**Background**
We supply cleaning machines to contractors who look after shopping centres, hospitals and offices. Their staff want a compact floor cleaning robot that scrubs hard indoor floors and picks the dirty water up again, among people, with only minutes of care a day. Our technicians service it on site.

**Goals**
- Clean at least 800 m² an hour, in a path at least 400 mm wide.
- Carry 10 L of clean water and take all of it back as dirty water.
- Run for 5 hours on a charge, at an average draw of 200 W.
- Press on the floor with at least 20 N where it scrubs, and keep touching where the floor dips or rises by 5 mm.
- Let staff fill, empty and rinse it, and change what wears on the floor, without tools.
- Let a technician change a drive wheel, the scrubbing drive or a circuit board without taking off the upper housing.

**Constraints**
- 2,000 machines a year.
- At most 560 x 560 mm on the floor, 700 mm high, and 50 kg without water.
- It crosses door sills of 10 mm.
- Full and without power, it stays put on a ramp of 5 degrees.
- It charges at our existing dock, whose two sprung contacts meet the front of the machine on its centre line, 234 and 265 mm above the floor. The dock gives 29 V and up to 13 A.
- A stop button cuts all drives without the help of software.
- Touching something ahead stops the machine.
- It must stop short of a stair from its top speed, on wet tile.
- Floors are wet with detergent and carry hair and grit.

---

**What the floor and the water ask**

1. **Load cases.** I plan for 40 kg empty and 50 kg with 10 L aboard; the water only moves from one tank to the other. A 5 degree ramp pulls back with 50 × 9.81 × sin 5° = 43 N. Rolling adds about 10 N and the scrubbing head about 21 N, so the wheels must push 74 N.

2. **Width and speed.** A 440 mm path at 0.7 m/s covers 0.44 × 0.7 × 3,600 = 1,109 m² an hour in a straight line. The 800 m² asked for leaves 28% for turns and overlap.

**Where 10 kg of moving water may sit**

3. **One tank inside the other.** The waste tank stands in a central well and lifts out at the top. The clean tank wraps round the well as a U and slides out to the rear. Two tanks side by side are simpler, but their centres lie about 110 mm off the middle, and 10 kg there puts the full machine's centre of mass 22 mm off to one side, and then to the other as the water changes sides. A single divided tank would make staff carry leftover clean water to the drain.

4. **Capacity.** The clean tank has a mean section of 0.049 m² over 230 mm: 11.3 L, less 0.4 L for the hand grips. The waste tank has 0.0291 m² over 353 mm up to its inlet's mouth: 10.3 L, less 0.4 L for riser and baffles.

5. **Vacuum.** Lifting a slug of water 0.55 m takes 5.4 kPa, so I buy a 15 kPa wet-duty blower. That pressure would bend a plain 245 mm long wall of 2.5 mm to about 70 MPa, too much for PP. Two baffles cut the long walls' span to 104 mm and the stress to 13 MPa. A float valve and a HEPA filter protect the blower; its damp exhaust leaves under the chassis.

**Scrubbing in 70 mm of length**

6. **A roller, not discs.** Two discs for this width need about 230 mm each. Between the front castors' sweep and the drive wheels there are 124 mm, and even the longest machine allowed adds only 57. A 70 mm roller fits, with the squeegee 50 mm behind it, so that the drive wheels run on wiped floor.

7. **Roller drive.** At 27 N and a friction of 0.5 the roller needs 27 × 0.5 × 0.035 = 0.47 N m. A 100 W motor gives 0.32 N m at 3,000 rpm; a 14:48 toothed belt makes that 1.09 N m, or 1.05 N m after losses. Each end runs in two 608 bearings behind a lip seal. The housings reach into the roller, away from hair.

8. **Lift.** A single 70 mm arm would tilt by 12 degrees over the 15 mm down to the floor and put the squeegee 11 mm out of level with the roller. Two parallel links keep the head level. A worm gearmotor turns a self-locking Tr8 x 2 screw, rated at 150 N for a head of about 40 N.

9. **Pressure.** The head hangs on a spool between two springs. With the nut 6 mm past touchdown, 40 N of weight plus 12 N from the upper spring less 10 N from the lower put 42 N on the floor. The squeegee takes 15 N and the roller 27 N. The springs change that by 3 N/mm, so a 5 mm dip leaves 12 N.

**Grip, sills and stairs**

10. **Wheels.** Two direct-drive hub motors steer by their difference in speed; four castors carry the rest. Climbing needs 74 × 0.07 / 2 = 2.6 N m a wheel, against 4 rated and 10 peak. Rigid axles would lose their load in a dip. I put each wheel on a trailing die-cast arm with about 11 mm of travel down and 7 mm up: the spring's 84 N × 80/67 = 100 N, plus the unit's own weight, loads a tyre with 130 N.

11. **Brakes.** Each motor has a 3 N m spring-applied brake. Together they hold 2 × 3 / 0.07 = 86 N.

12. **Seeing and touching.** The lidar looks through a slot between skirt and body. Four narrow beams through the same slot watch the floor 365 to 395 mm ahead of the front castors. The controller holds the top speed to 0.7 m/s: a full stop on wet tile then takes 70 mm of reaction and 199 mm of braking, about 269 mm, an estimate to be tested. From 0.8 m/s it would take 340 mm and leave only 25 mm before a stair. The whole skirt is the bumper: it slides back 4 mm, and two closed-at-rest switches in series open after 1.3 mm.

**Power**

13. **Battery.** 25.6 V × 42 Ah = 1,075 Wh, or 5.4 hours at 200 W when new. It slides in from the right and plugs itself in. Two brass contacts on the front meet the dock; a diode leads from them to the battery, so a flat battery still charges.

14. **Stop.** Each of the stop button's two contacts drops its own relay. The relays stand in series ahead of all drives, and the brakes close too.

15. **Cables and hoses.** One trunk goes up into the head. Another goes down through the deck's platform, clear of the lidar's view. Wheel and roller leads have slack loops, and a 25 mm hose stretches from squeegee to the well under the waste tank.

**For making, at 2,000 a year**
- Skins, deck and tanks: injection moulded with draft and 2.5 to 3 mm main walls. PC-ABS for most of the outer skin, ABS for deck and clean tank, PP for the waste tank.
- Chassis, tower and brackets: laser-cut and bent steel or aluminium. The wet head's frame is 304 stainless.
- Squeegee lips: pressed NBR. Shafts and the skirt's bushes: turned.
- Bought: motors, blower, pump, battery, lidar, cameras, computer, castors and bearings.

**For assembly and service**
1. Posts, lidar and deck go on the chassis, then the tower, the well and the blower.
2. The waste tank drops in and the finished upper head is lowered on.
3. Lift motor, cleaning head, wheel units, castors, pump and skirt are screwed on from below, and come off the same way.
4. Boards go in from the front. Four screws in the front band free the shell over them. The screen goes in from above, hung under its bezel.
5. Roller and squeegee lips slide in from the left, behind a pod with a quarter-turn knob and an end plate with one thumb screw.

**Check against the brief**
- 800 m²/h, 400 mm path: width met, 440 mm; the rate is to be tested in real rooms.
- 10 L clean: met, about 10.9 L to the roof.
- All water taken back: missed. The waste tank holds about 9.8 L up to its inlet, and its level sensor already answers at 8 to 9 L; what stays on the floor may cover part of the difference. Tank and well must grow 8 mm to the rear (0.248 × 0.008 × 353 = 0.7 L), where filler flap and stop switch must make way, with the sensor set above 10 L; the clean tank keeps 10.4 L. Whether the float valve stays open that far is to be tested.
- 5 hours at 200 W: missed as the battery ages. New and run flat it gives 5.4 hours, but at 80% of its capacity, a usual end of life, only 4.3. It must grow to about 49 Ah (1,000 / 0.8 / 25.6); the room for that is to be worked out. The blower alone can draw 150 W, so it must run throttled; to be tested.
- 20 N and 5 mm: met by calculation, 27 N level and 12 N in a dip. The head's weight is still to be confirmed.
- Care without tools: met for both tanks. To be tested for roller and lips: the pod's knob has a grip 10 mm high, as a slot in a flush knob may need a coin; the rest comes off by hand. The battery is held by one screw.
- Service: met for wheels, scrubbing drive and boards. The screen's own board sits in the upper housing, and screws from below would mean taking that off. So the screen hangs under a sealed bezel: four screws from above free it, and it lifts out with its board. Its leads are cut 100 mm longer for this.
- 2,000 a year: the processes suit it; not costed.
- Size: met, 514.5 x 503 x 633.5 mm over pods, knob and screen bezel.
- 50 kg: met at the planned 40 kg; a sum over the pieces comes nearer 45 kg, so the first build is to be weighed.
- 10 mm sills: to be tested. The skirt clears the floor by 12 mm and the raised squeegee lips by 11 mm, and a wet sill needs a run-up, from 0.7 m/s at most. Past their 7 mm of upward travel the drive wheels lift the machine.
- 5 degree ramp: met, 86 N of brake and about 70 N of wet grip (friction 0.3, nose downhill) against 43 N, or 47 N if the full machine weighs 55 kg.
- Dock: heights met, contacts at 234 and 265 mm; a 20 A fuse suits the 13 A. They stand about 9 and 15 mm behind the skirt's front, so the buyer must still say whether the dock's springs reach them.
- Stop button: met.
- Touch ahead: felt at the front and front corners, up to the skirt's top at 165 mm. But the skirt yields only 4 mm, and a stop from 0.7 m/s takes up to 269 mm, so the speed near people must be cut; how far is to be worked out. Missed for an edge that overhangs the skirt; there only the sensors help. The front above the skirt needs a pressure-sensitive facing in series with the skirt's switches; gaps for cameras, ultrasonic sensor and contacts are to be worked out.
- Stairs: to be tested; from the top speed of 0.7 m/s, 70 mm of reaction and 199 mm of braking leave 96 mm of the 365 mm seen ahead.
- Detergent, hair and grit: not shown. Lip seals guard the roller's bearings; how plastics, seals and castors last is to be tested.

Trade-offs I accept: the bumper doesn't feel a square touch on a side, and about 32 mm beside a wall stays unscrubbed, or about 42 mm on the knob's side.

Not accepted until tested: a side push of 20 to 27 N at 600 mm height may begin to heel the empty machine (an estimate). The drive wheels stand about 84 mm outside the line through the castors. With 10 mm of upward travel the machine would lean about 7 degrees before they bear firmly; buffers of 35 mm stop them after 7 mm, at about 5 degrees. The push that overturns it, and sills with this wheel travel, are to be tested.

**Before it runs near stairs and people**

The model below still lacks three changes: the front facing, the larger waste tank and the larger battery. All hold up its release, and so do the buyer's answer on the dock, the speed near people and the tests of stairs, sills, detergent and grit, and of a side push.

design.py (build123d, millimetres) builds the pieces and their assembly, and ends with product, the parts list, where each made piece names the folder of its shop programs. Its other words: bodies: what moves as one, the first standing still; joins: how the copies of a body hold; joints: a tree, each at 0 in the pose drawn; stops: copies that meet at the end of a range; loops: pins that close a linkage; couples: gears, screws, belts and cables; followers: pushed along until they touch; rolls: how it runs on the floor; springs: their two ends; cables: drawn only; order: each copy with the way it comes from, and how far; show: about six seconds of the product at work; along: threaded on before the wire is fixed; limbs: a latch, tab or flap that bends as part of its piece; carries: the load of its use; yearly: how many are made in a year; spec: the ratings, loads, sizes and flows of such a product; drives: what moves each axis. Part 1 of 6:

FILE: design.py
"""The dark panel looks toward -y; +x is the robot's left."""
import math
from functools import cache

from build123d import *


# ---- The skin. Every level is a rounded square with its corner centres at CORNER; a "half" is half its width.
CORNER = 82
WALL, THIN = 3, 2.5
DRAFT, SHUT_OFF = 0.6, 3.5
GATE_MARK, GATE_ROOM = 0.6, 9  # room for what is left of a gate, high and across
COVE, THIN_COVE, ROOT = 1.5, 1.2, 0.75  # radii inside the corners of mouldings, and at the roots of their ribs and ledges
EDGE_BREAK = 0.3  # brushed on to sheet that is too long for the tumbler
SEAM_Y = 9  # where front shell and dark panel end
SKIRT_Z, SKIRT_HALF = (12, 165), (251.5, 249.9)
BODY_Z, BODY_HALF = (192, 437), (249.5, 202)
BAND_Z, BAND_HALF = (437, 446), 201.5
NECK_HALF, NECK_TOP = 198.3, 445.7
HEAD_Z, HEAD_HALF = (446, 606), (201.7, 200.1)
PANEL_Z, PANEL_T, PANEL_END = (464, 604), 2.7, SEAM_Y - 0.4
RING_Z, RING_KNEE_Z, RING_TOP, RING_HALF = 602, 615.5, 628.6, 206
TOP_Z, TOP_HALF = 629, 190
RING_BORE = TOP_HALF + 0.2
COVER_HALF = RING_BORE - GATE_MARK
LEAN = math.degrees(math.atan2(BODY_HALF[0] - BODY_HALF[1], BODY_Z[1] - BODY_Z[0]))
HEAD_LEAN = math.degrees(math.atan2(HEAD_HALF[0] - HEAD_HALF[1], HEAD_Z[1] - HEAD_Z[0]))
SIDES = (1, -1)

# Base
CHASSIS_Z, CHASSIS_T, CHASSIS_HALF = 155, 3, 244
CHASSIS_TOP = CHASSIS_Z + CHASSIS_T
DECK_Z, DECK_HALF = CHASSIS_TOP + WALL, 245.5
DECK_TOP = DECK_Z + WALL
PLATFORM_Y, PLATFORM_Z, PLATFORM_HALF = -35, 186, 228
REST_AT = (0, -22)  # the tower's floor lies on it
# The skirt is the bumper: it hangs under the chassis on four bushes, and 25 N push it back against two sprung switches, which open after 1.3
BUMP, CHASSIS_FRONT, DECK_FRONT = 4, -243, -242.5
SKIRT_BUSHES, BUSH_BARREL, BUSH_FLANGE = [(s * x, y) for s in SIDES for x, y in ((183, -192), (224, 130))], (8, 3), (16, 2)
SKIRT_LUG_Z, SKIRT_LUG_EDGE, SKIRT_SLOT_W = CHASSIS_Z - BUSH_BARREL[1], 12, (8.4, 11)  # the left slots guide, and the right ones take up shrinkage
BUMPER_SWITCHES, BUMPER_SWITCH, BUMPER_HOLES = [(s * CORNER, -230) for s in SIDES], (40, 49, 16), 25
PLUNGER_RANGE = (-0.5, 4.5)
GRIP_X, GRIP_Y, GRIP_TOP = 205, (-36, 49), 191.8  # lifting pockets in the slot
RIM_SCREW_HALF, RIM_SCREW_X, RIM_SCREW_ANGLE, RIM_SCREW_Y = 236.5, 45, 30, 62
WELLS = [(s * x, y) for s in SIDES for x, y in ((160, 150), (75, 201))]
DECK_SCREWS = [(s * 152, -172) for s in SIDES]
PROPS = [(s * 92, y) for s in SIDES for y in (50, 135)]  # under the core
VENT_ANGLES, VENT_D, VENT_Z = range(48, 84, 8), 6, 175
PANEL_SEAMS = ((48, 142), (185, 12))  # x and front end of the seams in the platform
PADS, PAD_L, PAD_SEAT, PAD_PROUD = ((12, 190, 24), (-16, 190, 16)), 24, 0.8, 4  # x, y, width of the level sensing pads
POD_Y, POD_Z, POD_R, POD_TAIL, POD_X = -116, 50, 40, (-33, 60), 252
POD_SEAT, POD_LEDGE, POD_TAB_Z = 1.5, 4, (16, 28)
KNOB_D, KNOB_HOLE, KNOB_GRIP = 52, 43, (40, 9, 10)  # length, width and height of the grip
KNOB_SEAT, KNOB_WASHER_T, CAM_X, CAM_REACH, CAM_W, CAM_STUDS = 3.8, 1.5, 242.7, 44, 12, (-12, 12)
LIDAR_Y, LIDAR_BACK, LIDAR_W, LIDAR_SCREW = -202, -175, 60, (15, 135)
POSTS = [(s * 120, y) for s in SIDES for y in (-95, -5)]
POST_D = 14

# Front shell and door
BULGE_Z, BULGE_RIDGE_Z, BULGE_HIGH, BULGE_HALF = (372, 436), 391, 28.5, (43, 76)
WINDOW, WINDOW_Z = (84, 9), 383
DEPTH_SCREW_X, DEPTH_SCREW_Z, DEPTH_SEAT_Y = 73, 418, -192
OVAL, OVAL_PITCH, SONAR_D = (53, 29), 25, 19
FRONT_OVAL_Z, HEAD_OVAL_Y, HEAD_OVAL_Z = 357, 56, 486
CONTACT_Z, CONTACT_D, CONTACT_HOLE, CONTACT_GRIP = (234, 265), 13, 8.1, 2.9
BAND_SCREW_X, BAND_SCREW_Y, BAND_SCREW_Z = 60, -5, 441.5
DOOR_Z, DOOR_FRONT, DOOR_HALF, DOOR_R, DOOR_GAP = 306, 116, 109, 14, 1
DOOR_AXIS, DOOR_DEPTH, DOOR_PIN, DOOR_STOP_ARM = 100, 6.5, 4, 16
DOOR_EDGE = DOOR_HALF - DOOR_GAP
DOOR_SEAT = DOOR_EDGE + 0.3  # face of the shell's lugs
LUG_T, LUG_PITCH, PIN_L, PIN_PRESS, PIN_PLAY = 3.5, 10.5, 18, 0.02, 0.2  # a grooved pin sits in two lugs and turns in a third
MAGNET, MAGNET_AT, MAGNET_DEPTH = (6, 3), (4, 96), 8
NOTCH_END, NOTCH_HALF = 3, 20
POCKET_END, POCKET_DEPTH = 13, 16  # a fingertip goes in at the notch and hooks behind the door's skin

# Tower
SHEET = 2
FLOOR_Z, FLOOR_HALF = BODY_Z[0], 245.7
FLOOR_TOP = FLOOR_Z + SHEET
ROOF_Z, ROOF_HALF, TAB_HALF = 449, 197.6, 195.2
ROOF_TOP = ROOF_Z + SHEET
BULKHEAD_Y, BULKHEAD_SCREWS = 7, [(x, -6) for x in (-95, 0, 95)]
TRAY_Y, TRAY_HALF, TRAY_SCREWS = -108, 160, [(x, -120) for x in (-140, 0, 140)]
SWITCH_Y, SWITCH_Z = -78, 403
TRUNK_AT, TRUNK_D = (183, -14), 30  # way down for cables and the water tube
RISE_AT = (-70, -150)  # way up into the head
BATTERY_X, BATTERY_Y, BATTERY_Z = (-185, 125), (-94, 2), (203.5, 388)  # 4.5 above the door's sill
PLUG_AT, PLUG, PLUG_NOSE, PLUG_BACK = (-66, 300), (36, 20), 12, 18  # the battery plugs itself in at the end of its rails
RAIL_Y, RAIL_X, RAIL_SECTION, RAIL_SCREW_X, RAIL_SINK, LATCH_SCREW_X = (-82, -22), (-238, 118), (12, 12), (-150, 90), 0.9, -194
BRACE_X, BRACE_Z, BRACE_SCREWS = 127, (203, 430), [(138, 215), (138, 415)]
POWER_BOARD, POWER_AT = (130, 90), (-70, 262)
CONTROL_BOARD, CONTROL_AT = (100, 80), (-85, 378)
DRIVER_BOARD, DRIVER_AT = (110, 60), (70, 247)
BOARD_T, BOARD_R, BOARD_INSET, STANDOFF_H = 1.6, 3, 5, 6
# Where each socket stands on its board
POWER_SOCKETS = {"battery": (-18, 35), "switch": (4, 35), "wheels": (56, 14), "cleaning": (56, -1), "blower": (56, -20), "dock": (-51, 35), "brakes": (-46, -33), "computer": (-57, 20), "link": (-57, -12), "stop": (26, -38)}
CONTROL_SOCKETS = {"link": (-14, -34), "probe": (-43, 0), "can": (43, -16), "computer": (43, 0), "front sonar": (22, -34), "left sonar": (30, 34), "rear sonar": (16, 34), "right sonar": (2, 34), "light": (-12, 34), "full": (-26, 34)}
DRIVER_SOCKETS = {"supply": (42, -9), "can": (45.5, 9), "roller": (-41.5, -9), "lift": (-45.5, 11), "limits": (-39, 23.5), "right drop": (-26, 23.5), "level": (-12, 23.5), "wheels": (2, 23.5),
                  "left drop": (14, 23.5), "valve": (25, 23.5), "pump": (33, 23.5), "bumper": (41, 23.5)}
COMPUTER_AT, COMPUTER, COMPUTER_HOLES = (85, 350), (130, 100, 35), (70, 112)
WHEEL_DRIVER_AT, WHEEL_DRIVER, WHEEL_DRIVER_HOLES = (0, 185), (124, 64, 22), (0, 80)

# Tanks
CORE_X, CORE_Y, CORE_R = 130, (10.5, 140.5), 25
CORE_SCREWS = [(s * x, y) for s in SIDES for x, y in ((141, 80), (70, 151))]
TANK_Y, TANK_Z, TANK_FLOOR_Z, BAY_GAP = 10.5, (PLATFORM_Z, 433), 192.3, 1.5
GRIP_ROOM = 5  # the bay guides the tank past the lifting pockets
# A hot plate welds the floor's bead under the foot of the walls, in one plane, so that the two mouldings may differ by 1; the outer wall's hem hides the seam
WELD_Z, WELD_BEAD, WELD_MARGIN, TANK_HEM, HEM_PLAY = 201, (2.2, 1.5), 0.4, 1.8, 0.8
TANK_BED_Z, TANK_GATE = WELD_Z - WELD_BEAD[1], (0, 156)
# The last water gathers in a sump. Its shelf presses the level pads down by 1, and runs dry before the pick-up in the well behind it
SUMP_HALF, SUMP_Y, SHELF_Z, SUMP_Z, PICK_UP_Y = 30, (166, 204, 234), PLATFORM_Z + PAD_PROUD - 1, PLATFORM_Z + 0.3, 219
CAP_SEAM_Y, CAP_PLUGS, CAP_PLUG = 23, [(-148, 422), (-191, 422), (-148, 215), (-210, 215)], (5, 0.6)  # the end cap of the right arm is moulded with the tank
LATCH_Y, LATCH_DEPTH, LATCH_Z, RECESS_Z = (82.5, 159), 27, 387, 349
LATCH_SCREW_Y, LATCH_SCREW_Z, LATCH_POCKET_X, LATCH_POCKET_Y = (93, 148), (399, 420), 180, (130, 142)
TRIGGER_ANGLE, TRIGGER_W, TRIGGER_T, TRIGGER_DEPTH, TRIGGER_BEND = 19, 24, 2, 9.5, 5
TRIGGER_ROOT, TRIGGER_SHOULDER, TRIGGER_TIP, TRIGGER_POST, CATCH_Z = 10, 44, 51.9, 8, 433.7
TANK_SKIDS = [(40, 152, 222), (110, 148, 220), (150, 25, 205), (195, 55, 165)]  # x, from y, to y
FILL_Y, FILL_D, FLAP = 179, 30, (80, 150, 198)
FLAP_STRIP, FLAP_SQUEEZE, FLAP_SCREWS = (66, 10), 0.5, [(s * 26, 156) for s in SIDES]
BAY_GROOVE_X, BAY_GROOVE, BAY_GROOVE_Z, LATCH_SHOULDER = 34, (5, 180), 305, (4.5, 425)
VALVE_AT, PROBE_AT = (178, 340), (-165, 412)
TANK_PORTS = [(VALVE_AT, 20), (PROBE_AT, 16)]
BAND_BOSSES = [(s * x, y) for s in SIDES for x, y in ((170, 75), (45, 180))]
WASTE_X, WASTE_Y, WASTE_Z, WASTE_R = 125, (15.5, 135.5), (192, 570), 20
RISER_AT, RISER_D, RISER_TOP, HOSE_D = (0, 75), 28, 548, 25
BAFFLE_X, BAFFLE_T, BAFFLE_WINDOWS = 52, 4, ((90, 275), (80, 390), (80, 505))  # height and level of each window
BAFFLE_PLAY, RISER_PLAY, RISER_VEE = 0.5, 0.1, 2
WASTE_LID_Z, CHAMBER_TOP, FLOAT_AT, FLOAT_HOLES, FLOAT_NECK, FULL_SENSOR_X = 572, 601, (85, 82), 56, 8, -45
COVER_Z, COVER_T, COVER_BRIM, COVER_LATCH_W, COVER_CATCH_Z, COVER_RIB_Y = 603, 2, 1.5, 18, 586, range(-25, 110, 20)
COVER_LATCHES = [(-1, 47, 48), (-1, 47, 105), (1, 123, 85), (1, 166, -12.5)]  # side, x and y of each on the chamber's wall
CHAMBER = [(47, 125, 8), (123, 125, 8), (123, 34, 8), (166, 4, 12), (166, -39.5, 17), (112, -39.5, 12), (47, 30, 12)]
FILTER, PLENUM = (70.6, 80.6, 14), 5
BEAD_H, LID_LATCH_X, LID_LATCH_W, LID_CATCH_Z, LID_CATCH = 1.2, 48, 24, 552, 1.2
HANDLE_AXIS, HANDLE_X, HANDLE_R, HANDLE_T, HANDLE_REST, HANDLE_SWING = (sum(WASTE_Y) / 2, 558), (137.5, 147.5), (76, 92), 14, 25, 104
BLOWER_AT, BLOWER_D, BLOWER_Z, BLOWER_NECK, BLOWER_EAR = (148, -22), 58, (495, 553), 30, 45
DUCT_D, TANK_SEAL, TANK_SEAL_T, GASKET_T, CUFF_L = 32, (44, 34), 4.5, 3, 24

# Head
SLOT_Y, SLOT_L, SLOT_W, SLOT_Z = 59, 41, 4.5, (565.5, 573.5, 581.5)
LENS_Z, LENS_D, LENS_SCREW = 595, 11, (9, -181)
STOP_Z, STOP_PAD = 557, (84, 55, 12)
STOP_Y, STOP_SCREW, STOP_SKIRT, STOP_TRAVEL, STOP_RIB_X = 170, (20, 181), 8, 3.5, 31.5
STOP_PROUD, STOP_LIP = 8.5, 3  # a palm trips the pad, and fingers behind its lip pull it out again
FLANGE_HALF, UPSTAND_HALF, UPSTAND_TOP = 176, 189, 624
COVER_BOSS_HALF, STRIP_FEED = 180.5, (-70, -191.7)
PILLARS, PILLAR_TOP = [(s * x, y) for s in SIDES for x, y in ((162, 50), (90, 169))], 622
SCREEN_Y, SCREEN, SCREEN_HOLES, SCREEN_SEAT = -127, (162, 91), (186, 60), 621.5
LID_Y, LID_HALF, LID_NOTCH = -57.5, 182.7, (47.5, 174)
FINGER_WELL_Y, FINGER_WELL_Z, SCREEN_GASKET_T = 159, 613, 1.5
# The screen hangs under a bezel, and comes out with it through the cover's mouth
BEZEL, BEZEL_MOUTH, BEZEL_UNDER = (230, 116), (198, 101), TOP_Z + SCREEN_GASKET_T
BEZEL_TOP, BEZEL_SINK, BEZEL_SCREWS = BEZEL_UNDER + WALL, 2.7, [(s * 109.5, y) for s in SIDES for y in (-167, -87)]
LID_AXIS, LID_LUG_X, LID_GUSSET, LID_PIN = (-45, 621.5), 183, 68, 5

# Running gear
WHEEL_D, WHEEL_W, TRACK, WHEEL_Y = 140, 45, 400, 35
AXLE_D, AXLE_FLATS, AXLE_Z = 16, 14, WHEEL_D / 2
# Each arm trails from a low pivot, so that 0.4 of a tyre's pull adds to its load of 130 N
ARM_X, ARM_L, ARM_W, ARM_H, ARM_TOP, ARM_TILT, ARM_SWING = 154, 80, 34, 24, 23, 33, 9
PIVOT_Y, PIVOT_Z = WHEEL_Y - ARM_L * math.cos(math.radians(ARM_TILT)), AXLE_Z - ARM_L * math.sin(math.radians(ARM_TILT))
PIVOT_D, STOP_ARM, STOP_PIN_D, CLAMP_PITCH, CLAMP_W, CLAMP_T, CLAMP_THREAD = 10, 40, 8, 28, 30, 8, 13
BRACKET_T, FORK_W, FORK_Y, FORK_SCREW_X, FORK_SCREW_Y = 3, 42.4, (18, 106), 8, (74, 96)  # a driver reaches the screws from below, behind the arm
SPRING_D, SPRING_WIRE, SPRING_L, SPRING_FREE, SPRING_COILS = 25, 2.4, 52, 82, 9
SPRING_SEAT, BUFFER_L, ARM_RISE = ARM_TOP + SPRING_L, 35, 6  # the buffer stops a wheel after 7 upward, so that it soon bears firmly against a side push
CASTORS, CASTOR_D, CASTOR_H, TRAIL = [(s * x, y) for x, y in ((95, -202.5), (130, 168)) for s in SIDES], 60, 80, 13
CASTOR_HOLES, CASTOR_FEET = (40, 34), (104, 28)
# Four narrow beams look out through the lidar's slot, 13 over the skirt's rim, at the floor 365 to 395 ahead of the castors; the inner two watch the castors' own tracks.
# Full, a stop from the top speed of 0.7 m/s takes 270 on wet tile (friction 0.3), with 0.1 s for sensor, bus and driver.
DROP_TAB_HALF, DROP_TAB_ANGLE, DROP_TAB, DROP_WINDOW, DROP_TILT, DROP_SEAT = 184, 70, (50, 27), 52, 62, 19
INNER_DROP_X, INNER_DROP_TURN = 52, 6
REAR_DROPS = [(s * 95, 222) for s in SIDES]  # they lead the rear castors by 67, and the robot backs at 0.2 m/s at most
PUMP_AT, SOLENOID_AT, PUMP_HOLES, SOLENOID_HOLES, DROP_HOLES, EAR_T = (75, 84), (75, 20), 50, 38, 38, 2
CABLE_SLOT, CABLE_SLOT_X, CABLE_SLOT_Y = (18, 70), 116, 45

# Cleaning head, drawn raised
ROLLER_Y, ROLLER_Z, ROLLER_D, ROLLER_L, TUBE_D = POD_Y, POD_Z, 70, 440, 45
FRAME_X, FRAME_Y, FRAME_Z, FRAME_T = 224, (-150, -50), 90, 3
FRAME_TOP = FRAME_Z + FRAME_T
THUMB_AT, END_PINS, END_PIN = (-65, 57.5), [(-76, 64.5), (-56.5, 43)], (4, 8)
HOUSING_D, HOUSING_L, HOUSING_FLANGE, HOUSING_PCD = 28, 20, (41, 3), 34
HOUSING_X = FRAME_X + HOUSING_FLANGE[1]
BEARING, SEAL, HEX = (8, 22, 7), (10, 18, 4), (14, 17)
HEX_CORNERS = 15.8  # turned down to clear the radii in the roller's socket
HEX_POINT, FUNNEL, SHAFT_FLAT = 4.5, 3, (0.5, 10)  # point and funnel catch a roller that comes 6 off centre; depth and length of the set screw's flat
DRIVE_SHAFT, IDLE_SHAFT = (14.5, HEX[1]), (2.5, HEX[1] + FRAME_T)  # how far each stands out, and its hexagon's length
BELT_PITCH, BELT_W, BELT_TEETH, TEETH, BELT_X = 3, 9, 84, (48, 14), -236.5
PULLEY_R = [n * BELT_PITCH / (2 * math.pi) for n in TEETH]
MOTOR_Y, MOTOR_X, MOTOR_W, MOTOR_L, MOTOR_HOLES = -92, -215, 42, 100, 31
MOTOR_FEET = [(-200, -122), (-200, -62)]
GUARD_R, GUARD_T, GUARD_X, GUARD_TOP, GUARD_SCREWS = 28, 2, -245, 74, [(-144, 71), (-78, 66)]
HOOD_REACH, HOOD_SCREWS = 219.5, [(s * x, y) for s in SIDES for x, y in ((160, -128), (55, -101))]
BAR_AT, BAR_D, BAR_BORE, BAR_THREAD, BAR_FEED_X, JET_D, JETS = (-89, 81), 10, 5, 12, 110, 0.4, range(-200, 201, 40)
# Water comes in bursts of 200 mL/min, 0.2 s in each 1.1 for the mean of 36: 7 kPa then stand in the bar, ten times what opens a jet. A lip in the hood wipes it along the pile.
SPREADER_Y, SPREADER_T, SPREADER_BITE, BAR_SEAT_D = -113, 2, 0.8, 10.2
SQUEEGEE_Y, SQUEEGEE_W, SQUEEGEE_Z, OUTLET_Z = -66, 14, (27, 46, 78), 60
# The squeegee hangs 4 below the roller and rises against two springs, which with its weight press the lips on the floor with 15 N
SQUEEGEE_POSTS, SQUEEGEE_POST_D, SQUEEGEE_FLOAT, SQUEEGEE_WORK, TONGUE_W, TONGUE_TOP = [(s * 150, SQUEEGEE_Y) for s in SIDES], 8.4, 7, 4, 5, 43
LIP_SPRING_D, LIP_SPRING_WIRE, LIP_SPRING_L, LIP_SPRING_FREE, LIP_SPRING_COILS = 12, 0.9, 24, 33, 8
BLADE_Z, BLADE_T, BEAD, STRIP_W, STRIP_T, STUD_Z, STUD_D, STUD_L, STUDS = (11, 35), 2, (4.8, 1.5), 18, 1, 40, 5, 5.5, range(-210, 211, 70)
BLADE_FACE = SQUEEGEE_W / 2 + BEAD[1] + BLADE_T
TRACK_PLAY, TRACK_LEAD = 0.5, (5, 1.5)  # a lip slides in freely, and the vacuum draws it on to the ledge; length and depth of the lead-ins
STRIP_FACE = BLADE_FACE + TRACK_PLAY
LINK_Y, LINK_L, LINK_Z, LINK_SEAT, LINK_SCREW_X = -36, 70, (104, 132), 44.8, 25
HANGER_Y, LINK_HALF, LINK_BORE = LINK_Y + LINK_L, 9, 8
LINK_FLANGE, LINK_PLAY, LINK_SHOULDER = 1, 0.6, 6  # the play beside each bush's flange takes up what the bent widths of link and seat scatter
LINK_INSIDE = LINK_SEAT + LINK_PLAY + LINK_FLANGE
LIFT_AT, LIFT_RANGE, LIFT_WORK, LEAD_D, LEAD = (-78, -30), (-25, 3), -21, 8, 2
LIFT_MOTOR_HOLES, LIFT_MOTOR_H = [(LIFT_AT[0] + s * 10, LIFT_AT[1] + 20) for s in SIDES], 25
NUT_BODY, NUT_FLANGE, NUT_PCD, SLEEVE_D, SLEEVE_FLANGE, FLOAT = (10.2, 10), (22, 3.5), 16, 14, (24, 8), 12
SPOOL_D, SPOOL_FLANGE, SPOOL_L, FLAG_W, FLAG_T = 17, (25, 3), 35, 12, 4
LIFT_SPRING_D, LIFT_SPRING_WIRE, LIFT_SPRING_L, LIFT_SPRING_FREE, LIFT_SPRING_COILS = 21, 1.5, 13, 26, 4
PRESS_SPRING_L, PRESS_SPRING_FREE = LIFT_SPRING_L + FLOAT, 27
LIFT_TOUCH = ROLLER_D / 2 - ROLLER_Z  # the roller is on the floor; from here to LIFT_WORK the nut only loads the press spring
SPOOL_Z = FRAME_Z - SPOOL_FLANGE[1] - LIFT_SPRING_L
FINGER_Z = SPOOL_Z - SLEEVE_FLANGE[1] - NUT_FLANGE[1] - FLAG_T
GUIDE_X, GUIDE_SCREWS, LIMIT_PITCH = -102, [(-119, LIFT_AT[1] + s * 7) for s in SIDES], 14
LIMIT_Z = (FINGER_Z + LIFT_RANGE[0] - 6, FINGER_Z + FLAG_T + LIFT_RANGE[1] + 6)

# Holes
CLEAR = {3: 3.4, 4: 4.5, 5: 5.5, 6: 6.6}
NUT_HOLE = {3: 4.5, 4: 5.5, 5: 6.5}  # for press nuts
WIDE_M4 = 5.3  # takes up the deck's shrinkage
PILOT, BOSS_D = 2.8, 7.5  # for tapping screws of 3.5
FAR = 300
X, Y, Z = Vector(1, 0, 0), Vector(0, 1, 0), Vector(0, 0, 1)


def between(z, levels, halves):
    return halves[0] + (halves[1] - halves[0]) * (z - levels[0]) / (levels[1] - levels[0])


def skirt_half(z):
    return between(z, SKIRT_Z, SKIRT_HALF)


def body_half(z):
    return between(z, BODY_Z, BODY_HALF)


def head_half(z):
    return between(z, HEAD_Z, HEAD_HALF)


def slope(height, angle=DRAFT):
    return height * math.tan(math.radians(angle))


def on_corner(half, angle, sx, sy):
    """The point of a level's corner arc, at an angle from the side."""
    r, a = half - CORNER, math.radians(angle)
    return sx * (CORNER + r * math.cos(a)), sy * (CORNER + r * math.sin(a))


def corner_planes(half, angle):
    """A level plane on each corner arc, x outward."""
    a = math.radians(angle)
    return [Plane((*on_corner(half, angle, sx, sy), 0), x_dir=(sx * math.cos(a), sy * math.sin(a), 0), z_dir=Z) for sx in SIDES for sy in SIDES]


def grid(at, pitch):
    return sorted({(at[0] + i * pitch[0] / 2, at[1] + j * pitch[1] / 2) for i in SIDES for j in SIDES})


def board_holes(size, at=(0, 0)):
    return grid(at, (size[0] - 2 * BOARD_INSET, size[1] - 2 * BOARD_INSET))


def wall_plane(turn, half, z, lean, across=0):
    """A plane on a leaning wall, z outward and y up the wall; turn is 0 at the front, 90 on the left."""
    return Plane(Rot(0, 0, turn) * Pos(across, -half, z) * Rot(90 - lean, 0, 0))


def belt_centres():
    c = BELT_PITCH * BELT_TEETH / 3
    for _ in range(20):
        a = math.asin((PULLEY_R[0] - PULLEY_R[1]) / c)
        c = (BELT_PITCH * BELT_TEETH - PULLEY_R[0] * (math.pi + 2 * a) - PULLEY_R[1] * (math.pi - 2 * a)) / (2 * math.cos(a))
    return c


BELT_C = belt_centres()
MOTOR_Z = ROLLER_Z + math.sqrt(BELT_C**2 - (MOTOR_Y - ROLLER_Y) ** 2)
RIM_SCREWS = [p for sx in SIDES for p in ((sx * RIM_SCREW_X, -RIM_SCREW_HALF), (sx * RIM_SCREW_X, RIM_SCREW_HALF), (sx * RIM_SCREW_HALF, RIM_SCREW_Y), *(on_corner(RIM_SCREW_HALF, RIM_SCREW_ANGLE, sx, sy) for sy in SIDES))]
COVER_BOSSES = [p for s in SIDES for p in (on_corner(COVER_BOSS_HALF, 45, s, -1), (s * COVER_BOSS_HALF, -72), (s * 60, COVER_BOSS_HALF))]
BAND_SCREWS = [wall_plane(turn, BAND_HALF - 0.05, BAND_SCREW_Z, 0, across) for turn, across in ((0, BAND_SCREW_X), (0, -BAND_SCREW_X), (90, BAND_SCREW_Y), (-90, -BAND_SCREW_Y))]
CONTACTS = [wall_plane(0, body_half(z), z, LEAN) for z in CONTACT_Z]
DOOR = wall_plane(-90, body_half(DOOR_Z), DOOR_Z, LEAN)
FRONT_OVAL = wall_plane(0, body_half(FRONT_OVAL_Z), FRONT_OVAL_Z, LEAN)
HEAD_OVALS = [wall_plane(turn, head_half(HEAD_OVAL_Z), HEAD_OVAL_Z, HEAD_LEAN, across) for turn, across in ((90, HEAD_OVAL_Y), (-90, -HEAD_OVAL_Y), (180, 0))]
SPEAKERS = [wall_plane(s * 90, head_half(SLOT_Z[1]), SLOT_Z[1], HEAD_LEAN, s * SLOT_Y).offset(-WALL) for s in SIDES]
HOUSINGS = [Location((s * x, ROLLER_Y, ROLLER_Z), (0, s * 90, 0)) for s, x in zip(SIDES, (HOUSING_X + FRAME_T, HOUSING_X))]  # z outward
TRIGGERS = [Pos(s * CORNER, CORNER) * wall_plane(s * (90 + TRIGGER_ANGLE), body_half(LATCH_Z) - CORNER, LATCH_Z, LEAN).location for s in SIDES]
TRIGGER_TOP = (TRIGGERS[0] * Pos(0, TRIGGER_TIP - 1, -TRIGGER_DEPTH - TRIGGER_T / 2)).position
RING_WINDOWS = corner_planes(TOP_HALF + 0.3, 30)
HEAD_RIBS = corner_planes(FLANGE_HALF - slope(UPSTAND_TOP - HEAD_Z[1] + WALL, SHUT_OFF), 30)
FORKS = [Pos(s * ARM_X, PIVOT_Y, PIVOT_Z) for s in SIDES]
ARMS = [at * Rot(ARM_TILT, 0, 0) for at in FORKS]
DROP_TABS = [p.offset(FLOOR_Z) for p in corner_planes(DROP_TAB_HALF, DROP_TAB_ANGLE) if p.origin.Y < 0]
DROP_TABS += [Plane(Pos(s * INNER_DROP_X, -DROP_TAB_HALF, FLOOR_Z) * Rot(0, 0, s * INNER_DROP_TURN - 90)) for s in SIDES]
FRONT_DROPS = [p.location * Rot(0, -DROP_TILT, 0) * Pos(DROP_SEAT, 0, 0) * Rot(0, 0, 90) for p in DROP_TABS]


# ---- Features


def outline(points):
    """A face through corners (u, v) or (u, v, radius)."""
    edges, ends = [], []
    for k, (u, v, *r) in enumerate(points):
        p = Vector(u, v)
        a, b = ((Vector(*points[(k + way) % len(points)][:2]) - p).normalized() for way in (-1, 1))
        if r and r[0]:
            half = math.radians(a.get_angle(b)) / 2
            run, middle = r[0] / math.tan(half), p + (a + b).normalized() * (r[0] / math.sin(half) - r[0])
            ends.append((p + a * run, p + b * run, Edge.make_three_point_arc(p + a * run, middle, p + b * run)))
        else:
            ends.append((p, p, None))
    for (_, start, arc), (end, _, _) in zip(ends, ends[1:] + ends[:1]):
        edges += [arc] * bool(arc) + ([Edge.make_line(start, end)] if (end - start).length > 1e-6 else [])
    return Face(Wire(edges))


def rect(u0, u1, v0, v1, r=0):
    return [(u0, v0, r), (u1, v0, r), (u1, v1, r), (u0, v1, r)]


def centred(w, h, r=0, at=(0, 0)):
    return rect(at[0] - w / 2, at[0] + w / 2, at[1] - h / 2, at[1] + h / 2, r)


def obround(w, h, at=(0, 0)):
    return centred(w, h, min(w, h) / 2, at)


def square(half):
    return centred(2 * half, 2 * half, half - CORNER)


def short_square(half, front):
    """A level whose front stands back, for the bumper's stroke."""
    return rect(-half, half, front, half, half - CORNER)


def hexagon(flats, r=0):
    return [(flats / math.sqrt(3) * math.cos(k * math.pi / 3), flats / math.sqrt(3) * math.sin(k * math.pi / 3), r) for k in range(6)]


def grown(points, by):
    """An anticlockwise outline, offset outward."""
    out = []
    for k, (u, v, *r) in enumerate(points):
        p = Vector(u, v)
        a, b = (p - Vector(*points[k - 1][:2])).normalized(), (Vector(*points[(k + 1) % len(points)][:2]) - p).normalized()
        q = p + (a + b).cross(Z) * (by / (1 + a.dot(b)))
        out.append((q.X, q.Y, max(r[0] + math.copysign(1, a.cross(b).Z) * by, 0.5) if r and r[0] else 0))
    return out


def prism(plane, points, start, end, draft=0):
    """An outline on a plane, extruded from one level to another; it narrows on the way by the draft."""
    base, way = plane.offset(start), plane.z_dir * math.copysign(1, end - start)
    with BuildPart() as feature:
        extrude(base * outline(points), amount=abs(end - start), dir=way)
    solid = feature.part.solid()
    if draft:
        solid = solid.draft([f for f in solid.faces() if abs(f.normal_at().dot(way)) < 0.5], Plane(base.origin, z_dir=way), draft)
    return solid


def along_x(points, x0, x1, draft=0):
    return prism(Plane.YZ, points, x0, x1, draft)


def along_y(points, y0, y1, draft=0):
    return prism(Plane.XZ, points, -y0, -y1, draft)


def along_z(points, z0, z1, draft=0):
    return prism(Plane.XY, points, z0, z1, draft)


def block(x0, x1, y0, y1, z0, z1, r=0, draft=0):
    return along_z(rect(x0, x1, y0, y1, r), z0, z1, draft)


def rounded(solid, way, r):
    """A solid whose end toward a way has its rim rounded."""
    return solid.fillet(r, solid.faces().sort_by(Axis((0, 0, 0), way))[-1].edges())


def roots(part, z):
    """The edges round all that stands on the largest face at a level."""
    floor = part.faces().filter_by(Plane.XY).filter_by_position(Axis.Z, z - 0.01, z + 0.01).sort_by(SortBy.AREA)[-1]
    return floor.inner_wires().edges()


def ridges(part, inside=False):
    """The sharp outside edges of a solid, or its sharp inside corners."""
    def sharp(edge):
        at = edge @ 0.5
        normals = [face.normal_at(at) for face, edges in faces if edge in edges]
        return len(normals) == 2 and normals[0].get_angle(normals[1]) > 30 and solid.is_inside(at + (normals[0] - normals[1]) * 0.1) == inside

    solid, faces = part.solid(), [(face, set(face.edges())) for face in part.faces()]
    return part.edges().filter_by(sharp)


def rod(at, way, d, length, draft=0):
    """A round boss or hole from a point; it narrows on the way by the draft."""
    plane = Plane(at, z_dir=way)
    return Solid.make_cone(d / 2, d / 2 - slope(length, draft), length, plane) if draft else Solid.make_cylinder(d / 2, length, plane)


def posts(places, d, z0, z1, draft=0):
    return [rod((x, y, z0), Z * (z1 - z0), d, abs(z1 - z0), draft) for x, y in places]


def turned(points):
    """A half section of (radius, z), revolved about z."""
    with BuildPart() as feature:
        revolve(Plane.XZ * outline(points), Axis.Z)
    return feature.part


def tube(d, bore, z0, z1):
    return turned(rect(bore / 2, d / 2, z0, z1))


@cache
def tier(*side):
    """A solid rounded square whose side runs up through (half, z) or (half, z, radius)."""
    section = [*side, *((-h, *rest) for h, *rest in side[::-1])]
    with BuildPart() as feature:
        add(along_y(section, -CORNER, CORNER))
        add(along_x(section, -CORNER, CORNER))
        corner = Solid.revolve(Plane.XZ * outline([(0, side[0][1]), *((h - CORNER, *rest) for h, *rest in side), (0, side[-1][1])]), 90, Axis.Z)
        add([Rot(0, 0, turn) * Pos(CORNER, CORNER) * corner for turn in (0, 90, 180, 270)])
    return feature.part


def skin(half, z0, z1, inset=0, r=0):
    """The solid inside a wall of the skin; r rounds its top."""
    return tier((half(z0) - inset, z0), (half(z1) - inset, z1, r))


def fold(plane, path, t, start, end):
    """A strip of sheet along a centre line with square bends, inner radius t."""
    left, right = [], []
    for k, p in enumerate(Vector(*p) for p in path):
        a = (p - Vector(*path[k - 1])).normalized() if k else Vector()
        b = (Vector(*path[k + 1]) - p).normalized() if k < len(path) - 1 else Vector()
        off, turn = Z.cross(a + b) * (t / 2), round(a.cross(b).Z)
        left.append(((p + off).X, (p + off).Y, abs(turn) * (1.5 - turn / 2) * t))
        right.append(((p - off).X, (p - off).Y, abs(turn) * (1.5 + turn / 2) * t))
    return prism(plane, right + left[::-1], start, end)


def cut(*tools):
    add([solid for tool in tools for solid in (tool if isinstance(tool, list) else [tool])], mode=Mode.SUBTRACT)


def keep(tool):
    add(tool, mode=Mode.INTERSECT)


def ahead_of(y, z0, draft=0):
    """All that lies in front of a cross plane, which leans back from z0 by the draft."""
    return along_x([(-FAR, z0 - 20), (y - slope(20, draft), z0 - 20), (y + slope(FAR, draft), z0 + FAR), (-FAR, z0 + FAR)], -FAR, FAR)


# ---- Skirt, pods and deck


def pod_outline(by=0):
    tail_y, tail_z = POD_TAIL
    drop = math.asin(POD_R / math.hypot(tail_y - POD_Y, tail_z - POD_Z)) - math.atan2(tail_z - POD_Z, tail_y - POD_Y)
    crest_z = tail_z + math.tan(drop) * (tail_y - POD_Y + POD_R)
    return grown([(POD_Y - POD_R, 0), (tail_y, 0), (tail_y, tail_z, 6), (POD_Y - POD_R, crest_z, POD_R)], by)


def pod_opening(side, by=0):
    """The roller comes out through it; the toes at its foot carry the pod's tabs"""
    with BuildPart() as opening:
        add(along_x(pod_outline(by - POD_LEDGE), side * 222, side * FAR, -DRAFT))
        cut(block(-FAR, FAR, -FAR, FAR, 0, POD_TAB_Z[0] - 0.2 - by))
        add(along_x(pod_outline(by - POD_LEDGE - 3), side * 222, side * FAR, -DRAFT))
    return opening.part


def pod_rebate(side, by=0):
    with BuildPart() as rebate:
        add(along_x(pod_outline(0.2 + by), side * 222, side * FAR, -DRAFT))
        cut(skin(skirt_half, -10, FRAME_Z + 20, POD_SEAT + by))
    return rebate.part


def skirt_lug_outline(x, y):
    front = -FAR if y < 0 else y - SKIRT_LUG_EDGE - BUMP
    return rect(*sorted((x - math.copysign(SKIRT_LUG_EDGE, x), math.copysign(FAR, x))), front, y + SKIRT_LUG_EDGE, 4)


def over_skirt_lugs():
    """Over each lug the wall leans outward."""
    z0, z1 = SKIRT_LUG_Z + THIN, SKIRT_Z[1] + 1
    wall = tier((skirt_half(z0) - WALL + 0.2, z0, ROOT), (skirt_half(z0) - WALL + 0.2 + slope(z1 - z0), z1))
    return [along_z(skirt_lug_outline(*at), z0, z1, -SHUT_OFF) & wall for at in SKIRT_BUSHES]


def skirt_slot(x, y):
    """At rest, the rear ends of the front slots lie on their bushes."""
    w, r = SKIRT_SLOT_W[x < 0] / 2, BUSH_BARREL[0] / 2
    return along_z(rect(x - w, x + w, y - r - BUMP - 1, y + r + (y > 0), r), SKIRT_LUG_Z, CHASSIS_Z)


def make_skirt():
    (z0, z1), (bottom, top) = SKIRT_Z, SKIRT_HALF
    with BuildPart() as skirt:
        add(tier((bottom, z0), (top, z1, 1.5)))
        cut(skin(skirt_half, z0 - 1, z1 + 1, WALL))
        with BuildPart():  # the lugs that it hangs by
            add([along_z(skirt_lug_outline(*at), SKIRT_LUG_Z - COVE, SKIRT_LUG_Z + THIN + ROOT) for at in SKIRT_BUSHES])
            keep(skin(skirt_half, z0, z1, WALL / 2))
            cut(skin(skirt_half, z0, SKIRT_LUG_Z, WALL, COVE))
        cut(over_skirt_lugs(), [skirt_slot(*at) for at in SKIRT_BUSHES])
        cut([pod_rebate(s) for s in SIDES], [pod_opening(s) for s in SIDES])
    return skirt.part


BUSH_OUTSIDE = [(BUSH_BARREL[0] / 2 - 0.3, BUSH_BARREL[1]), (BUSH_BARREL[0] / 2, BUSH_BARREL[1] - 0.3), (BUSH_BARREL[0] / 2, 0), (BUSH_FLANGE[0] / 2 - 0.3, 0), (BUSH_FLANGE[0] / 2, -0.3), (BUSH_FLANGE[0] / 2, -BUSH_FLANGE[1])]


def make_skirt_bush():
    """Its screw draws it tight to the chassis; a lug of the skirt slides on its flange, at z = 0"""
    with BuildPart() as skirt_bush:
        add(turned([*BUSH_OUTSIDE, (CLEAR[4] / 2, -BUSH_FLANGE[1]), (CLEAR[4] / 2, BUSH_BARREL[1])]))
    return skirt_bush.part


@cache
def pod_shell():
    """The left pod without its knob's seat: a cup that lies in the skirt's rebate."""
    root, base = 226, POD_X - 1.5
    nose, tail = POD_Y - POD_R + POD_LEDGE + 0.2, POD_TAIL[0] - POD_LEDGE - 0.1
    with BuildPart() as pod:
        add(along_x(pod_outline(), root, POD_X, DRAFT))
        fillet(pod.faces().sort_by(Axis.X)[-1].edges(), 1.5)
        cut(skin(skirt_half, -10, FRAME_Z + 20, POD_SEAT))
        cut(rounded(along_x(pod_outline(-THIN), root - 10, POD_X - THIN, DRAFT), X, ROOT))
        cut(along_y([(200, -20), (FAR, -20), (FAR, SKIRT_Z[0] + slope(FAR - 220)), (200, SKIRT_Z[0] - slope(20) + 0.05)], -FAR, 0))
        # a hook at the tail and a sprung barb at the nose reach behind the skirt
        add(along_z([(base, tail), (248.1, tail), (248.1, tail + 1.9), (246.1, tail + 1.9), (246.1, tail - 2.2), (base, tail - 2.2)], *POD_TAB_Z[::-1], DRAFT))
        add(along_z([(base, nose), (233, nose), (232, nose - 1), (231.4, nose - 1), (229, nose + 0.5), (229, nose + 2), (base, nose + 2.2)], *POD_TAB_Z[::-1], DRAFT))
    return pod.part


def make_left_pod():
    at = lambda x: (x, POD_Y, POD_Z)
    seat, bearing, back, end = KNOB_D / 2 + GATE_MARK + THIN, KNOB_HOLE / 2 + THIN, KNOB_SEAT + THIN, POD_X - CAM_X
    with BuildPart() as pod:
        add(pod_shell())
        # the knob's seat and bearing
        add(facing(at(POD_X), -X) * turned([(0, 1), (seat + 1, 1), (seat + 1, THIN), (seat, THIN, ROOT), (seat - 0.2, back), (bearing + 0.1, back, ROOT), (bearing, end), (0, end)]))
        for u, v, w, h in ((-CAM_W / 2 - 2.45, 24.6, 5, 3.6), (24.6, -CAM_W / 2 - 2.45, 3.6, 5)):  # the cam's stops
            add(along_x(centred(w, h, 0, (POD_Y + u, POD_Z + v)), POD_X - KNOB_SEAT - 1, CAM_X - SHEET, DRAFT))
        cut(rounded(rod(at(POD_X - KNOB_SEAT), X, KNOB_D + 2 * GATE_MARK, 5, -1), -X, ROOT), rod(at(POD_X - KNOB_SEAT), -X, KNOB_HOLE, 10, -DRAFT))
    return pod.part


def make_right_pod():
    with BuildPart() as pod:
        add(pod_shell().mirror(Plane.YZ))  # it covers the belt and has no knob
    return pod.part


def make_knob():
    """z outward, from the back of its rim."""
    barrel, end = KNOB_HOLE / 2 - 0.15, CAM_X - POD_X + THIN
    with BuildPart() as knob:
        add(turned([(0, 3), (KNOB_D / 2, 3, 0.8), (KNOB_D / 2, 0), (barrel, 0), (barrel - 0.1, end), (barrel - THIN, end), (barrel - THIN - 0.1, 0.5), (0, 0.5)]))
        add(rounded(along_z(centred(*KNOB_GRIP[:2], 4), 2, 3 + KNOB_GRIP[2], 2), Z, 1.5))  # fingers turn it by this
        fillet(roots(knob.part, 3), ROOT)
        cut(along_z(grown(centred(*KNOB_GRIP[:2], 4), -THIN), 0, 0.5 + KNOB_GRIP[2], 2))
        add([rod((0, v, 1), -Z, STUD_D + 0.3, 1 - end + STUD_L - 1, DRAFT) for v in CAM_STUDS])  # they carry the cam
    return knob.part


def make_knob_washer():
    """Its spring holds the cam against the skirt"""
    return tube(KNOB_D - 0.5, KNOB_HOLE + 0.5, 0, KNOB_WASHER_T)


def make_knob_cam():
    """Upright, it locks the pod behind the skirt"""
    with BuildPart() as cam:
        with BuildSketch():
            Circle(KNOB_HOLE / 2 + 1.7)
            add(outline(rect(-CAM_W / 2, CAM_W / 2, 0, CAM_REACH, 3)))
            with Locations(*[(0, v) for v in CAM_STUDS]):
                Circle(STUD_D / 2 + 0.2, mode=Mode.SUBTRACT)
        extrude(amount=SHEET)
    return cam.part


def grip_pocket(side):
    return rounded(along_x(rect(GRIP_Y[0] + WALL, GRIP_Y[1] - WALL, DECK_TOP, GRIP_TOP - WALL, 2.5), side * (DECK_HALF + 1), side * (GRIP_X + WALL), DRAFT), X * -side, COVE)


def platform(inset, z0, z1):
    with BuildPart() as step:
        add(tier((PLATFORM_HALF - inset, z0), (PLATFORM_HALF - inset - slope(z1 - z0, 1.5), z1)))
        cut(ahead_of(PLATFORM_Y + inset, z0, 1.5))
    return step.part


def grip_blocks(reach):
    return [block(*sorted((s * GRIP_X, s * reach)), *GRIP_Y, DECK_Z + 1, GRIP_TOP, 2, DRAFT) for s in SIDES]


def duct_hole():
    return rod((*BLOWER_AT, DECK_Z), Z, DUCT_D + 1, PLATFORM_Z - DECK_Z, -SHUT_OFF)


def make_deck(drilled=True):
    under = PLATFORM_Z - WALL
    with BuildPart() as room:
        add(platform(WALL, DECK_Z - 1, under))
        cut([block(*sorted((s * GRIP_X, s * FAR)), *GRIP_Y, DECK_Z - 2, under + 1, draft=-DRAFT) for s in SIDES])
        fillet([e for e in room.edges() if abs(abs(e.center().X) - GRIP_X) < 1 and abs(e.center().Y - GRIP_Y[1]) < 1], 5)
        fillet(ridges(room.part).filter_by(lambda e: e.center().Z > DECK_Z), COVE)
    with BuildPart() as seams:
        add([block(s * x - 0.4, s * x + 0.4, y, FAR, DECK_TOP + COVE, PLATFORM_Z, draft=-DRAFT) for s in SIDES for x, y in PANEL_SEAMS])
        cut(rounded(platform(0.4, DECK_Z + 1, PLATFORM_Z - 0.4), Z, COVE + WALL - 0.4))
    with BuildPart() as deck:
        add(along_z(short_square(DECK_HALF, DECK_FRONT), DECK_Z, DECK_TOP))
        add(rounded(platform(0, DECK_Z + 1, PLATFORM_Z), Z, COVE + WALL))
        add(grip_blocks(DECK_HALF - 2))
        fillet(roots(deck.part, DECK_TOP), COVE)
        add(grip_blocks(DECK_HALF - 0.1))
        add(posts([REST_AT], 14, under, GRIP_TOP, 2))
        cut(seams.part)
        cut(room.part, [grip_pocket(s) for s in SIDES], posts([REST_AT], 9, under, GRIP_TOP - WALL - GATE_MARK, 2), posts([REST_AT], 9, GRIP_TOP, GRIP_TOP - GATE_MARK, 10))
        fillet(roots(deck.part, DECK_Z), COVE + WALL)
        cut(posts(CASTOR_SCREWS, 12, DECK_Z, DECK_Z + 1.3))  # room for the castors' nuts
        add(posts(WELLS, 15.5, under + 1, CHASSIS_TOP, 1) + posts(PROPS, 14, under + 1, CHASSIS_TOP, 1))
        fillet(roots(deck.part, under), ROOT)
        cut([rounded(well, -Z, ROOT) for well in posts(WELLS, 10.5, PLATFORM_Z + 1, DECK_Z, 1)], posts(WELLS, WIDE_M4, CHASSIS_TOP, DECK_Z))
        cut([rounded(prop, Z, ROOT) for prop in posts(PROPS, 10, CHASSIS_TOP - 1, under, 1)])
        add(posts(RIM_SCREWS + DECK_SCREWS, 10, DECK_Z + 1, CHASSIS_TOP, 1))
        cut(posts(RIM_SCREWS + DECK_SCREWS, WIDE_M4, CHASSIS_TOP, DECK_TOP), block(-35, 35, -234, LIDAR_BACK + 4, DECK_Z, DECK_TOP, 3))
        cut(posts(POSTS, POST_D + 1, DECK_Z, PLATFORM_Z), duct_hole())
        cut([posts([at], d, under, PLATFORM_Z)[0] for at, d in ((RISER_AT, 36), (TRUNK_AT, TRUNK_D))])
        cut([along_z(centred(w, PAD_L, 1, (x, y)), PLATFORM_Z - PAD_SEAT, PLATFORM_Z) for x, y, w in PADS], posts([pad[:2] for pad in PADS], 5, under, PLATFORM_Z))
        if drilled:
            cut([rod(p.origin, -p.z_dir, VENT_D, 6) for p in vents()])
    return deck.part


def vents():
    """They air the room under the deck; in their middle lies the way of the rear sensor's lead."""
    outlets = [Plane((*on_corner(PLATFORM_HALF + 0.5, a, s, 1), VENT_Z), z_dir=(s * math.cos(math.radians(a)), math.sin(math.radians(a)), 0)) for s in SIDES for a in VENT_ANGLES]
    return [*outlets, Plane((0, PLATFORM_HALF + 0.5, VENT_Z), z_dir=Y)]

# ---- Front shell, door and band


def bulge(back):
    """The depth camera's brow: a wedge with blended flanks, lofted across; back sets it in from the skin."""
    def least(values, blend):
        return -blend * math.log(sum(math.exp(-v / blend) for v in values))

    def height(x, z):
        upper = BULGE_HIGH * (BULGE_Z[1] - 3 - z) / (BULGE_Z[1] - 3 - BULGE_RIDGE_Z)
        lower = BULGE_HIGH * (z - BULGE_Z[0]) / (BULGE_RIDGE_Z - BULGE_Z[0])
        flank = BULGE_HIGH * (BULGE_HALF[1] - 2 - abs(x) - 0.2 * (z - BULGE_Z[0] - 8)) / (BULGE_HALF[1] - BULGE_HALF[0])
        return -least([1.4, -least([upper, lower, flank], 3.5)], 1.8)

    xs = [k * (BULGE_HALF[1] + 6) / 12 for k in range(-12, 13)]
    zs = [BULGE_Z[0] - 6 + k * (BULGE_Z[1] - BULGE_Z[0] + 6) / 20 for k in range(21)]
    sections = []
    for x in xs:
        crown = [Vector(x, back - body_half(z) - height(x, z), z) for z in zs]
        foot = [Vector(x, back + 2.4 - body_half(z), z) for z in (zs[-1], zs[0])]
        corners = [crown[-1], *foot, crown[0]]
        sections.append(Wire([Edge.make_spline(crown, parameters=list(range(len(zs)))), *(Edge.make_line(p, q) for p, q in zip(corners, corners[1:]))]))
    return Solid.make_loft(sections)


def door_outline(by=0):
    return grown(rect(-40, DOOR_FRONT, -DOOR_HALF, DOOR_HALF, DOOR_R), by)


def door_lug(v0, v1):
    """A knuckle round the door's pin, between two heights along the wall."""
    with BuildPart() as lug:
        add(prism(DOOR, rect(DOOR_AXIS - 4.5, DOOR_AXIS + 4.5, v0, v1), -2.5, -DOOR_DEPTH - 4.5, 1))
    return lug.part


def door_ear(v0, v1):
    """An upper knuckle, drawn out to carry the pin that stops the open door on the shell"""
    edge, tip = Plane(DOOR.origin, x_dir=DOOR.x_dir, z_dir=-DOOR.y_dir), -DOOR_DEPTH - DOOR_STOP_ARM - 5
    side = [(50, -2.5), (50.1, -4), (DOOR_AXIS - 6, tip, 5), (DOOR_AXIS + 5, tip, 5), (DOOR_AXIS + 5.5, -2.5)]
    return prism(edge, side, -v0, -v1) & prism(DOOR, rect(0, FAR, v0, v1), -2.5, tip - 1, DRAFT)


def door_pin_hole(side, d, v0, v1, depth=DOOR_DEPTH):
    return rod(DOOR.from_local_coords((DOOR_AXIS, side * v0, -depth)), DOOR.y_dir * side, d, v1 - v0)


def front_windows():
    return [along_y(obround(*WINDOW, (0, WINDOW_Z)), -205, -260, -1), along_y(obround(OVAL[0] + 0.5, OVAL[1] + 0.6, (0, FRONT_OVAL_Z - 0.3)), -210, -260)]


def make_front_shell(drilled=True):
    (z0, z1), (bottom, top) = BODY_Z, BODY_HALF
    bosses = [(s * DEPTH_SCREW_X, DEPTH_SEAT_Y, DEPTH_SCREW_Z) for s in SIDES]
    with BuildPart() as shell:
        add(tier((bottom, z0), (top, z1), (NECK_HALF, z1), (NECK_HALF - 0.15, NECK_TOP)))
        add(bulge(0))
        cut(tier((body_half(z0 - 1) - WALL, z0 - 1), (body_half(z1 - WALL) - WALL, z1 - WALL), (TAB_HALF + 0.25, z1 - WALL), (TAB_HALF + 0.08, NECK_TOP + 1)))
        cut(bulge_room())
        cut(block(-FAR, FAR, SEAM_Y, FAR, 0, TOP_Z))
        cut(prism(DOOR, door_outline(), -12, 10))
        add([door_lug(*sorted((s * DOOR_SEAT, s * (DOOR_HALF + LUG_T)))) for s in SIDES])
        add([rod(at, -Y, BOSS_D, 12.2, -1) for at in bosses])
        cut([rod(at, -Y, PILOT, 10) for at in bosses], front_windows())
        if drilled:
            cut([door_pin_hole(s, DOOR_PIN + PIN_PLAY, DOOR_HALF - 1, DOOR_HALF + LUG_T + 1) for s in SIDES])
            cut([rod(p.origin + p.z_dir, -p.z_dir, CONTACT_HOLE, 6) for p in CONTACTS], [rod(p.origin, -p.z_dir, CLEAR[3], 8) for p in BAND_SCREWS])
    return shell.part


def bulge_room():
    with BuildPart() as room:
        add(bulge(WALL + 0.2))
        keep(block(-FAR, FAR, -FAR, 0, BODY_Z[0], BODY_Z[1] - WALL - 1))
    return room.part


DOOR_PINS = [(1, DOOR_DEPTH), (-1, DOOR_DEPTH), (1, DOOR_DEPTH + DOOR_STOP_ARM)]  # end and depth of the two hinge pins and the stop pin


def door_notch():
    return prism(DOOR, rect(-20, NOTCH_END, -NOTCH_HALF, NOTCH_HALF, 6), -WALL - 0.5, 2, -DRAFT)


def door_pocket():
    return along_y([(p.X, p.Z) for p in (DOOR.from_local_coords((0, v, -w)) for v, w, _ in rect(-NOTCH_HALF - 1, NOTCH_HALF + 1, WALL + 0.5, POCKET_DEPTH))], -POCKET_END, 30, -DRAFT)


def make_door(drilled=True):
    leaf = prism(DOOR, [(-SEAM_Y, -DOOR_EDGE), (DOOR_FRONT - DOOR_GAP, -DOOR_EDGE, DOOR_R), (DOOR_FRONT - DOOR_GAP, DOOR_EDGE, DOOR_R), (-SEAM_Y, DOOR_EDGE)], -30, 10)
    with BuildPart() as door:
        add(skin(body_half, *BODY_Z))
        cut(skin(body_half, BODY_Z[0] - 1, BODY_Z[1] + 1, WALL))
        add([lug for v in (DOOR_EDGE, DOOR_EDGE - LUG_PITCH) for lug in (door_ear(v - LUG_T, v), door_lug(-v, LUG_T - v))])
        keep(leaf)
        add(prism(DOOR, rect(0.3 - SEAM_Y, POCKET_END + 2.2, -NOTCH_HALF - 3.2, NOTCH_HALF + 3.2), -2.5, -POCKET_DEPTH - 2, DRAFT))
        cut(door_notch(), door_pocket())
        if drilled:
            cut([door_pin_hole(s, DOOR_PIN - PIN_PRESS, DOOR_HALF - PIN_L, DOOR_HALF, depth) for s, depth in DOOR_PINS])
        add([prism(DOOR, centred(78, 1.8, 0, (45, v)), -2, -7, 1) for v in (-75, -25, 25, 75)])  # ribs
        add([prism(DOOR, centred(1.8, 151.8, 0, (u, 0)), -2, -6.5, 1) for u in (15, 45, 75)])
        add(rod(DOOR.from_local_coords((*MAGNET_AT, -MAGNET_DEPTH)), DOOR.z_dir, MAGNET[0] + 3.6, MAGNET_DEPTH - 2, -1))
        cut(rod(DOOR.from_local_coords((*MAGNET_AT, -MAGNET_DEPTH)), DOOR.z_dir, MAGNET[0] + 0.1, MAGNET[1]))
    return door.part


def core_outline(z, by=0):
    return grown(rect(-CORE_X, CORE_X, *CORE_Y, CORE_R), by + slope(z - PLATFORM_Z))


def bay_outline(z, by=0):
    """The room between the clean tank's arms."""
    return grown(rect(-CORE_X, CORE_X, -60, CORE_Y[1], CORE_R), BAY_GAP + by + slope(z - PLATFORM_Z))


def band_ring():
    z0, z1 = BAND_Z
    with BuildPart() as ring:
        add(tier((BAND_HALF, z0), (BAND_HALF - 0.1, z1)))
        cut(tier((BAND_HALF - WALL - 0.1, z0 - 1), (BAND_HALF - WALL + 0.1, z1 + 1)))
    return ring.part


def make_front_band(drilled=True):
    """Its four screws free the front shell, and so the boards behind it."""
    with BuildPart() as band:
        add(band_ring())
        keep(ahead_of(SEAM_Y - 0.2, BAND_Z[0], -DRAFT))
        if drilled:
            cut([p.location * countersink(3) for p in BAND_SCREWS])
    return band.part


def make_waist_band():
    z0 = BAND_Z[0]
    # a trigger's post rides over the flank of each keeper and drops in ahead of it
    keeper = Pos(TRIGGER_TOP.X, TRIGGER_TOP.Y) * Rot(0, 0, TRIGGER_ANGLE) * block(-1.4, 1.6, TRIGGER_POST / 2 + 0.6, 20, z0 + 1, CATCH_Z, draft=DRAFT)
    with BuildPart() as band:
        add(band_ring())
        cut(ahead_of(SEAM_Y + 0.2, z0, DRAFT))
        with BuildPart() as flange:  # roof of the tank bay
            add(along_z(square(BAND_HALF - 1), z0, z0 + THIN))
            cut(ahead_of(SEAM_Y + 1, z0), along_z(bay_outline(ROOF_Z), z0, ROOF_Z))
            cut(posts(PILLARS, 10, z0, ROOF_Z))
        fillet(ridges(band.part, inside=True).filter_by(Plane.XY), THIN_COVE)
        add([keeper, keeper.mirror(Plane.YZ)])
        add(posts(BAND_BOSSES, BOSS_D + 0.3, z0 + 1, ROOF_Z, 1))
        cut(posts(BAND_BOSSES, PILOT, ROOF_Z, z0 + 2))
    return band.part


def countersink(d, depth=8):
    """Room for an ISO 10642 screw, below z = 0."""
    head, bore = 1.12 * d, CLEAR[d] / 2
    return turned([(0, 1), (head + 1, 1), (bore, bore - head), (bore, -depth), (0, -depth)])


def make_sonar_bezel():
    with BuildPart() as bezel:
        add(along_z(obround(*OVAL), -WALL, 0))
        add(along_z(obround(OVAL[0] + 5, OVAL[1] + 5), -WALL - 1.5, -WALL))  # bonded behind the wall
        cut(along_z(obround(OVAL[0] - 5, OVAL[1] - 5), -WALL - 2, -THIN))
        with GridLocations(OVAL_PITCH, 0, 2, 1):
            Cylinder(SONAR_D / 2, 20, mode=Mode.SUBTRACT)
    return bezel.part


CONTACT_SINK = 1.3
CONTACT_SECTION = [(0, 1.5), (CONTACT_D / 2 - 0.5, 1.5), (CONTACT_D / 2, 1), (CONTACT_D / 2, 0), (4, 0), (4, -CONTACT_GRIP), (0, -CONTACT_GRIP)]


def make_charging_contact():
    with BuildPart() as contact:
        add(turned(CONTACT_SECTION))
        cut(Pos(0, 0, CONTACT_SINK) * countersink(4))
    return contact.part


# ---- Clean water tank


def latch_outline(z0, z1, r=0):
    """Seen from the side, it steps in at its top."""
    (y0, y1), (step, z) = LATCH_Y, LATCH_SHOULDER
    return [(y0, z0, r), (y1, z0, r), (y1, z), (y1 - step, z), (y1 - step, z1), (y0 + step, z1), (y0 + step, z), (y0, z)]
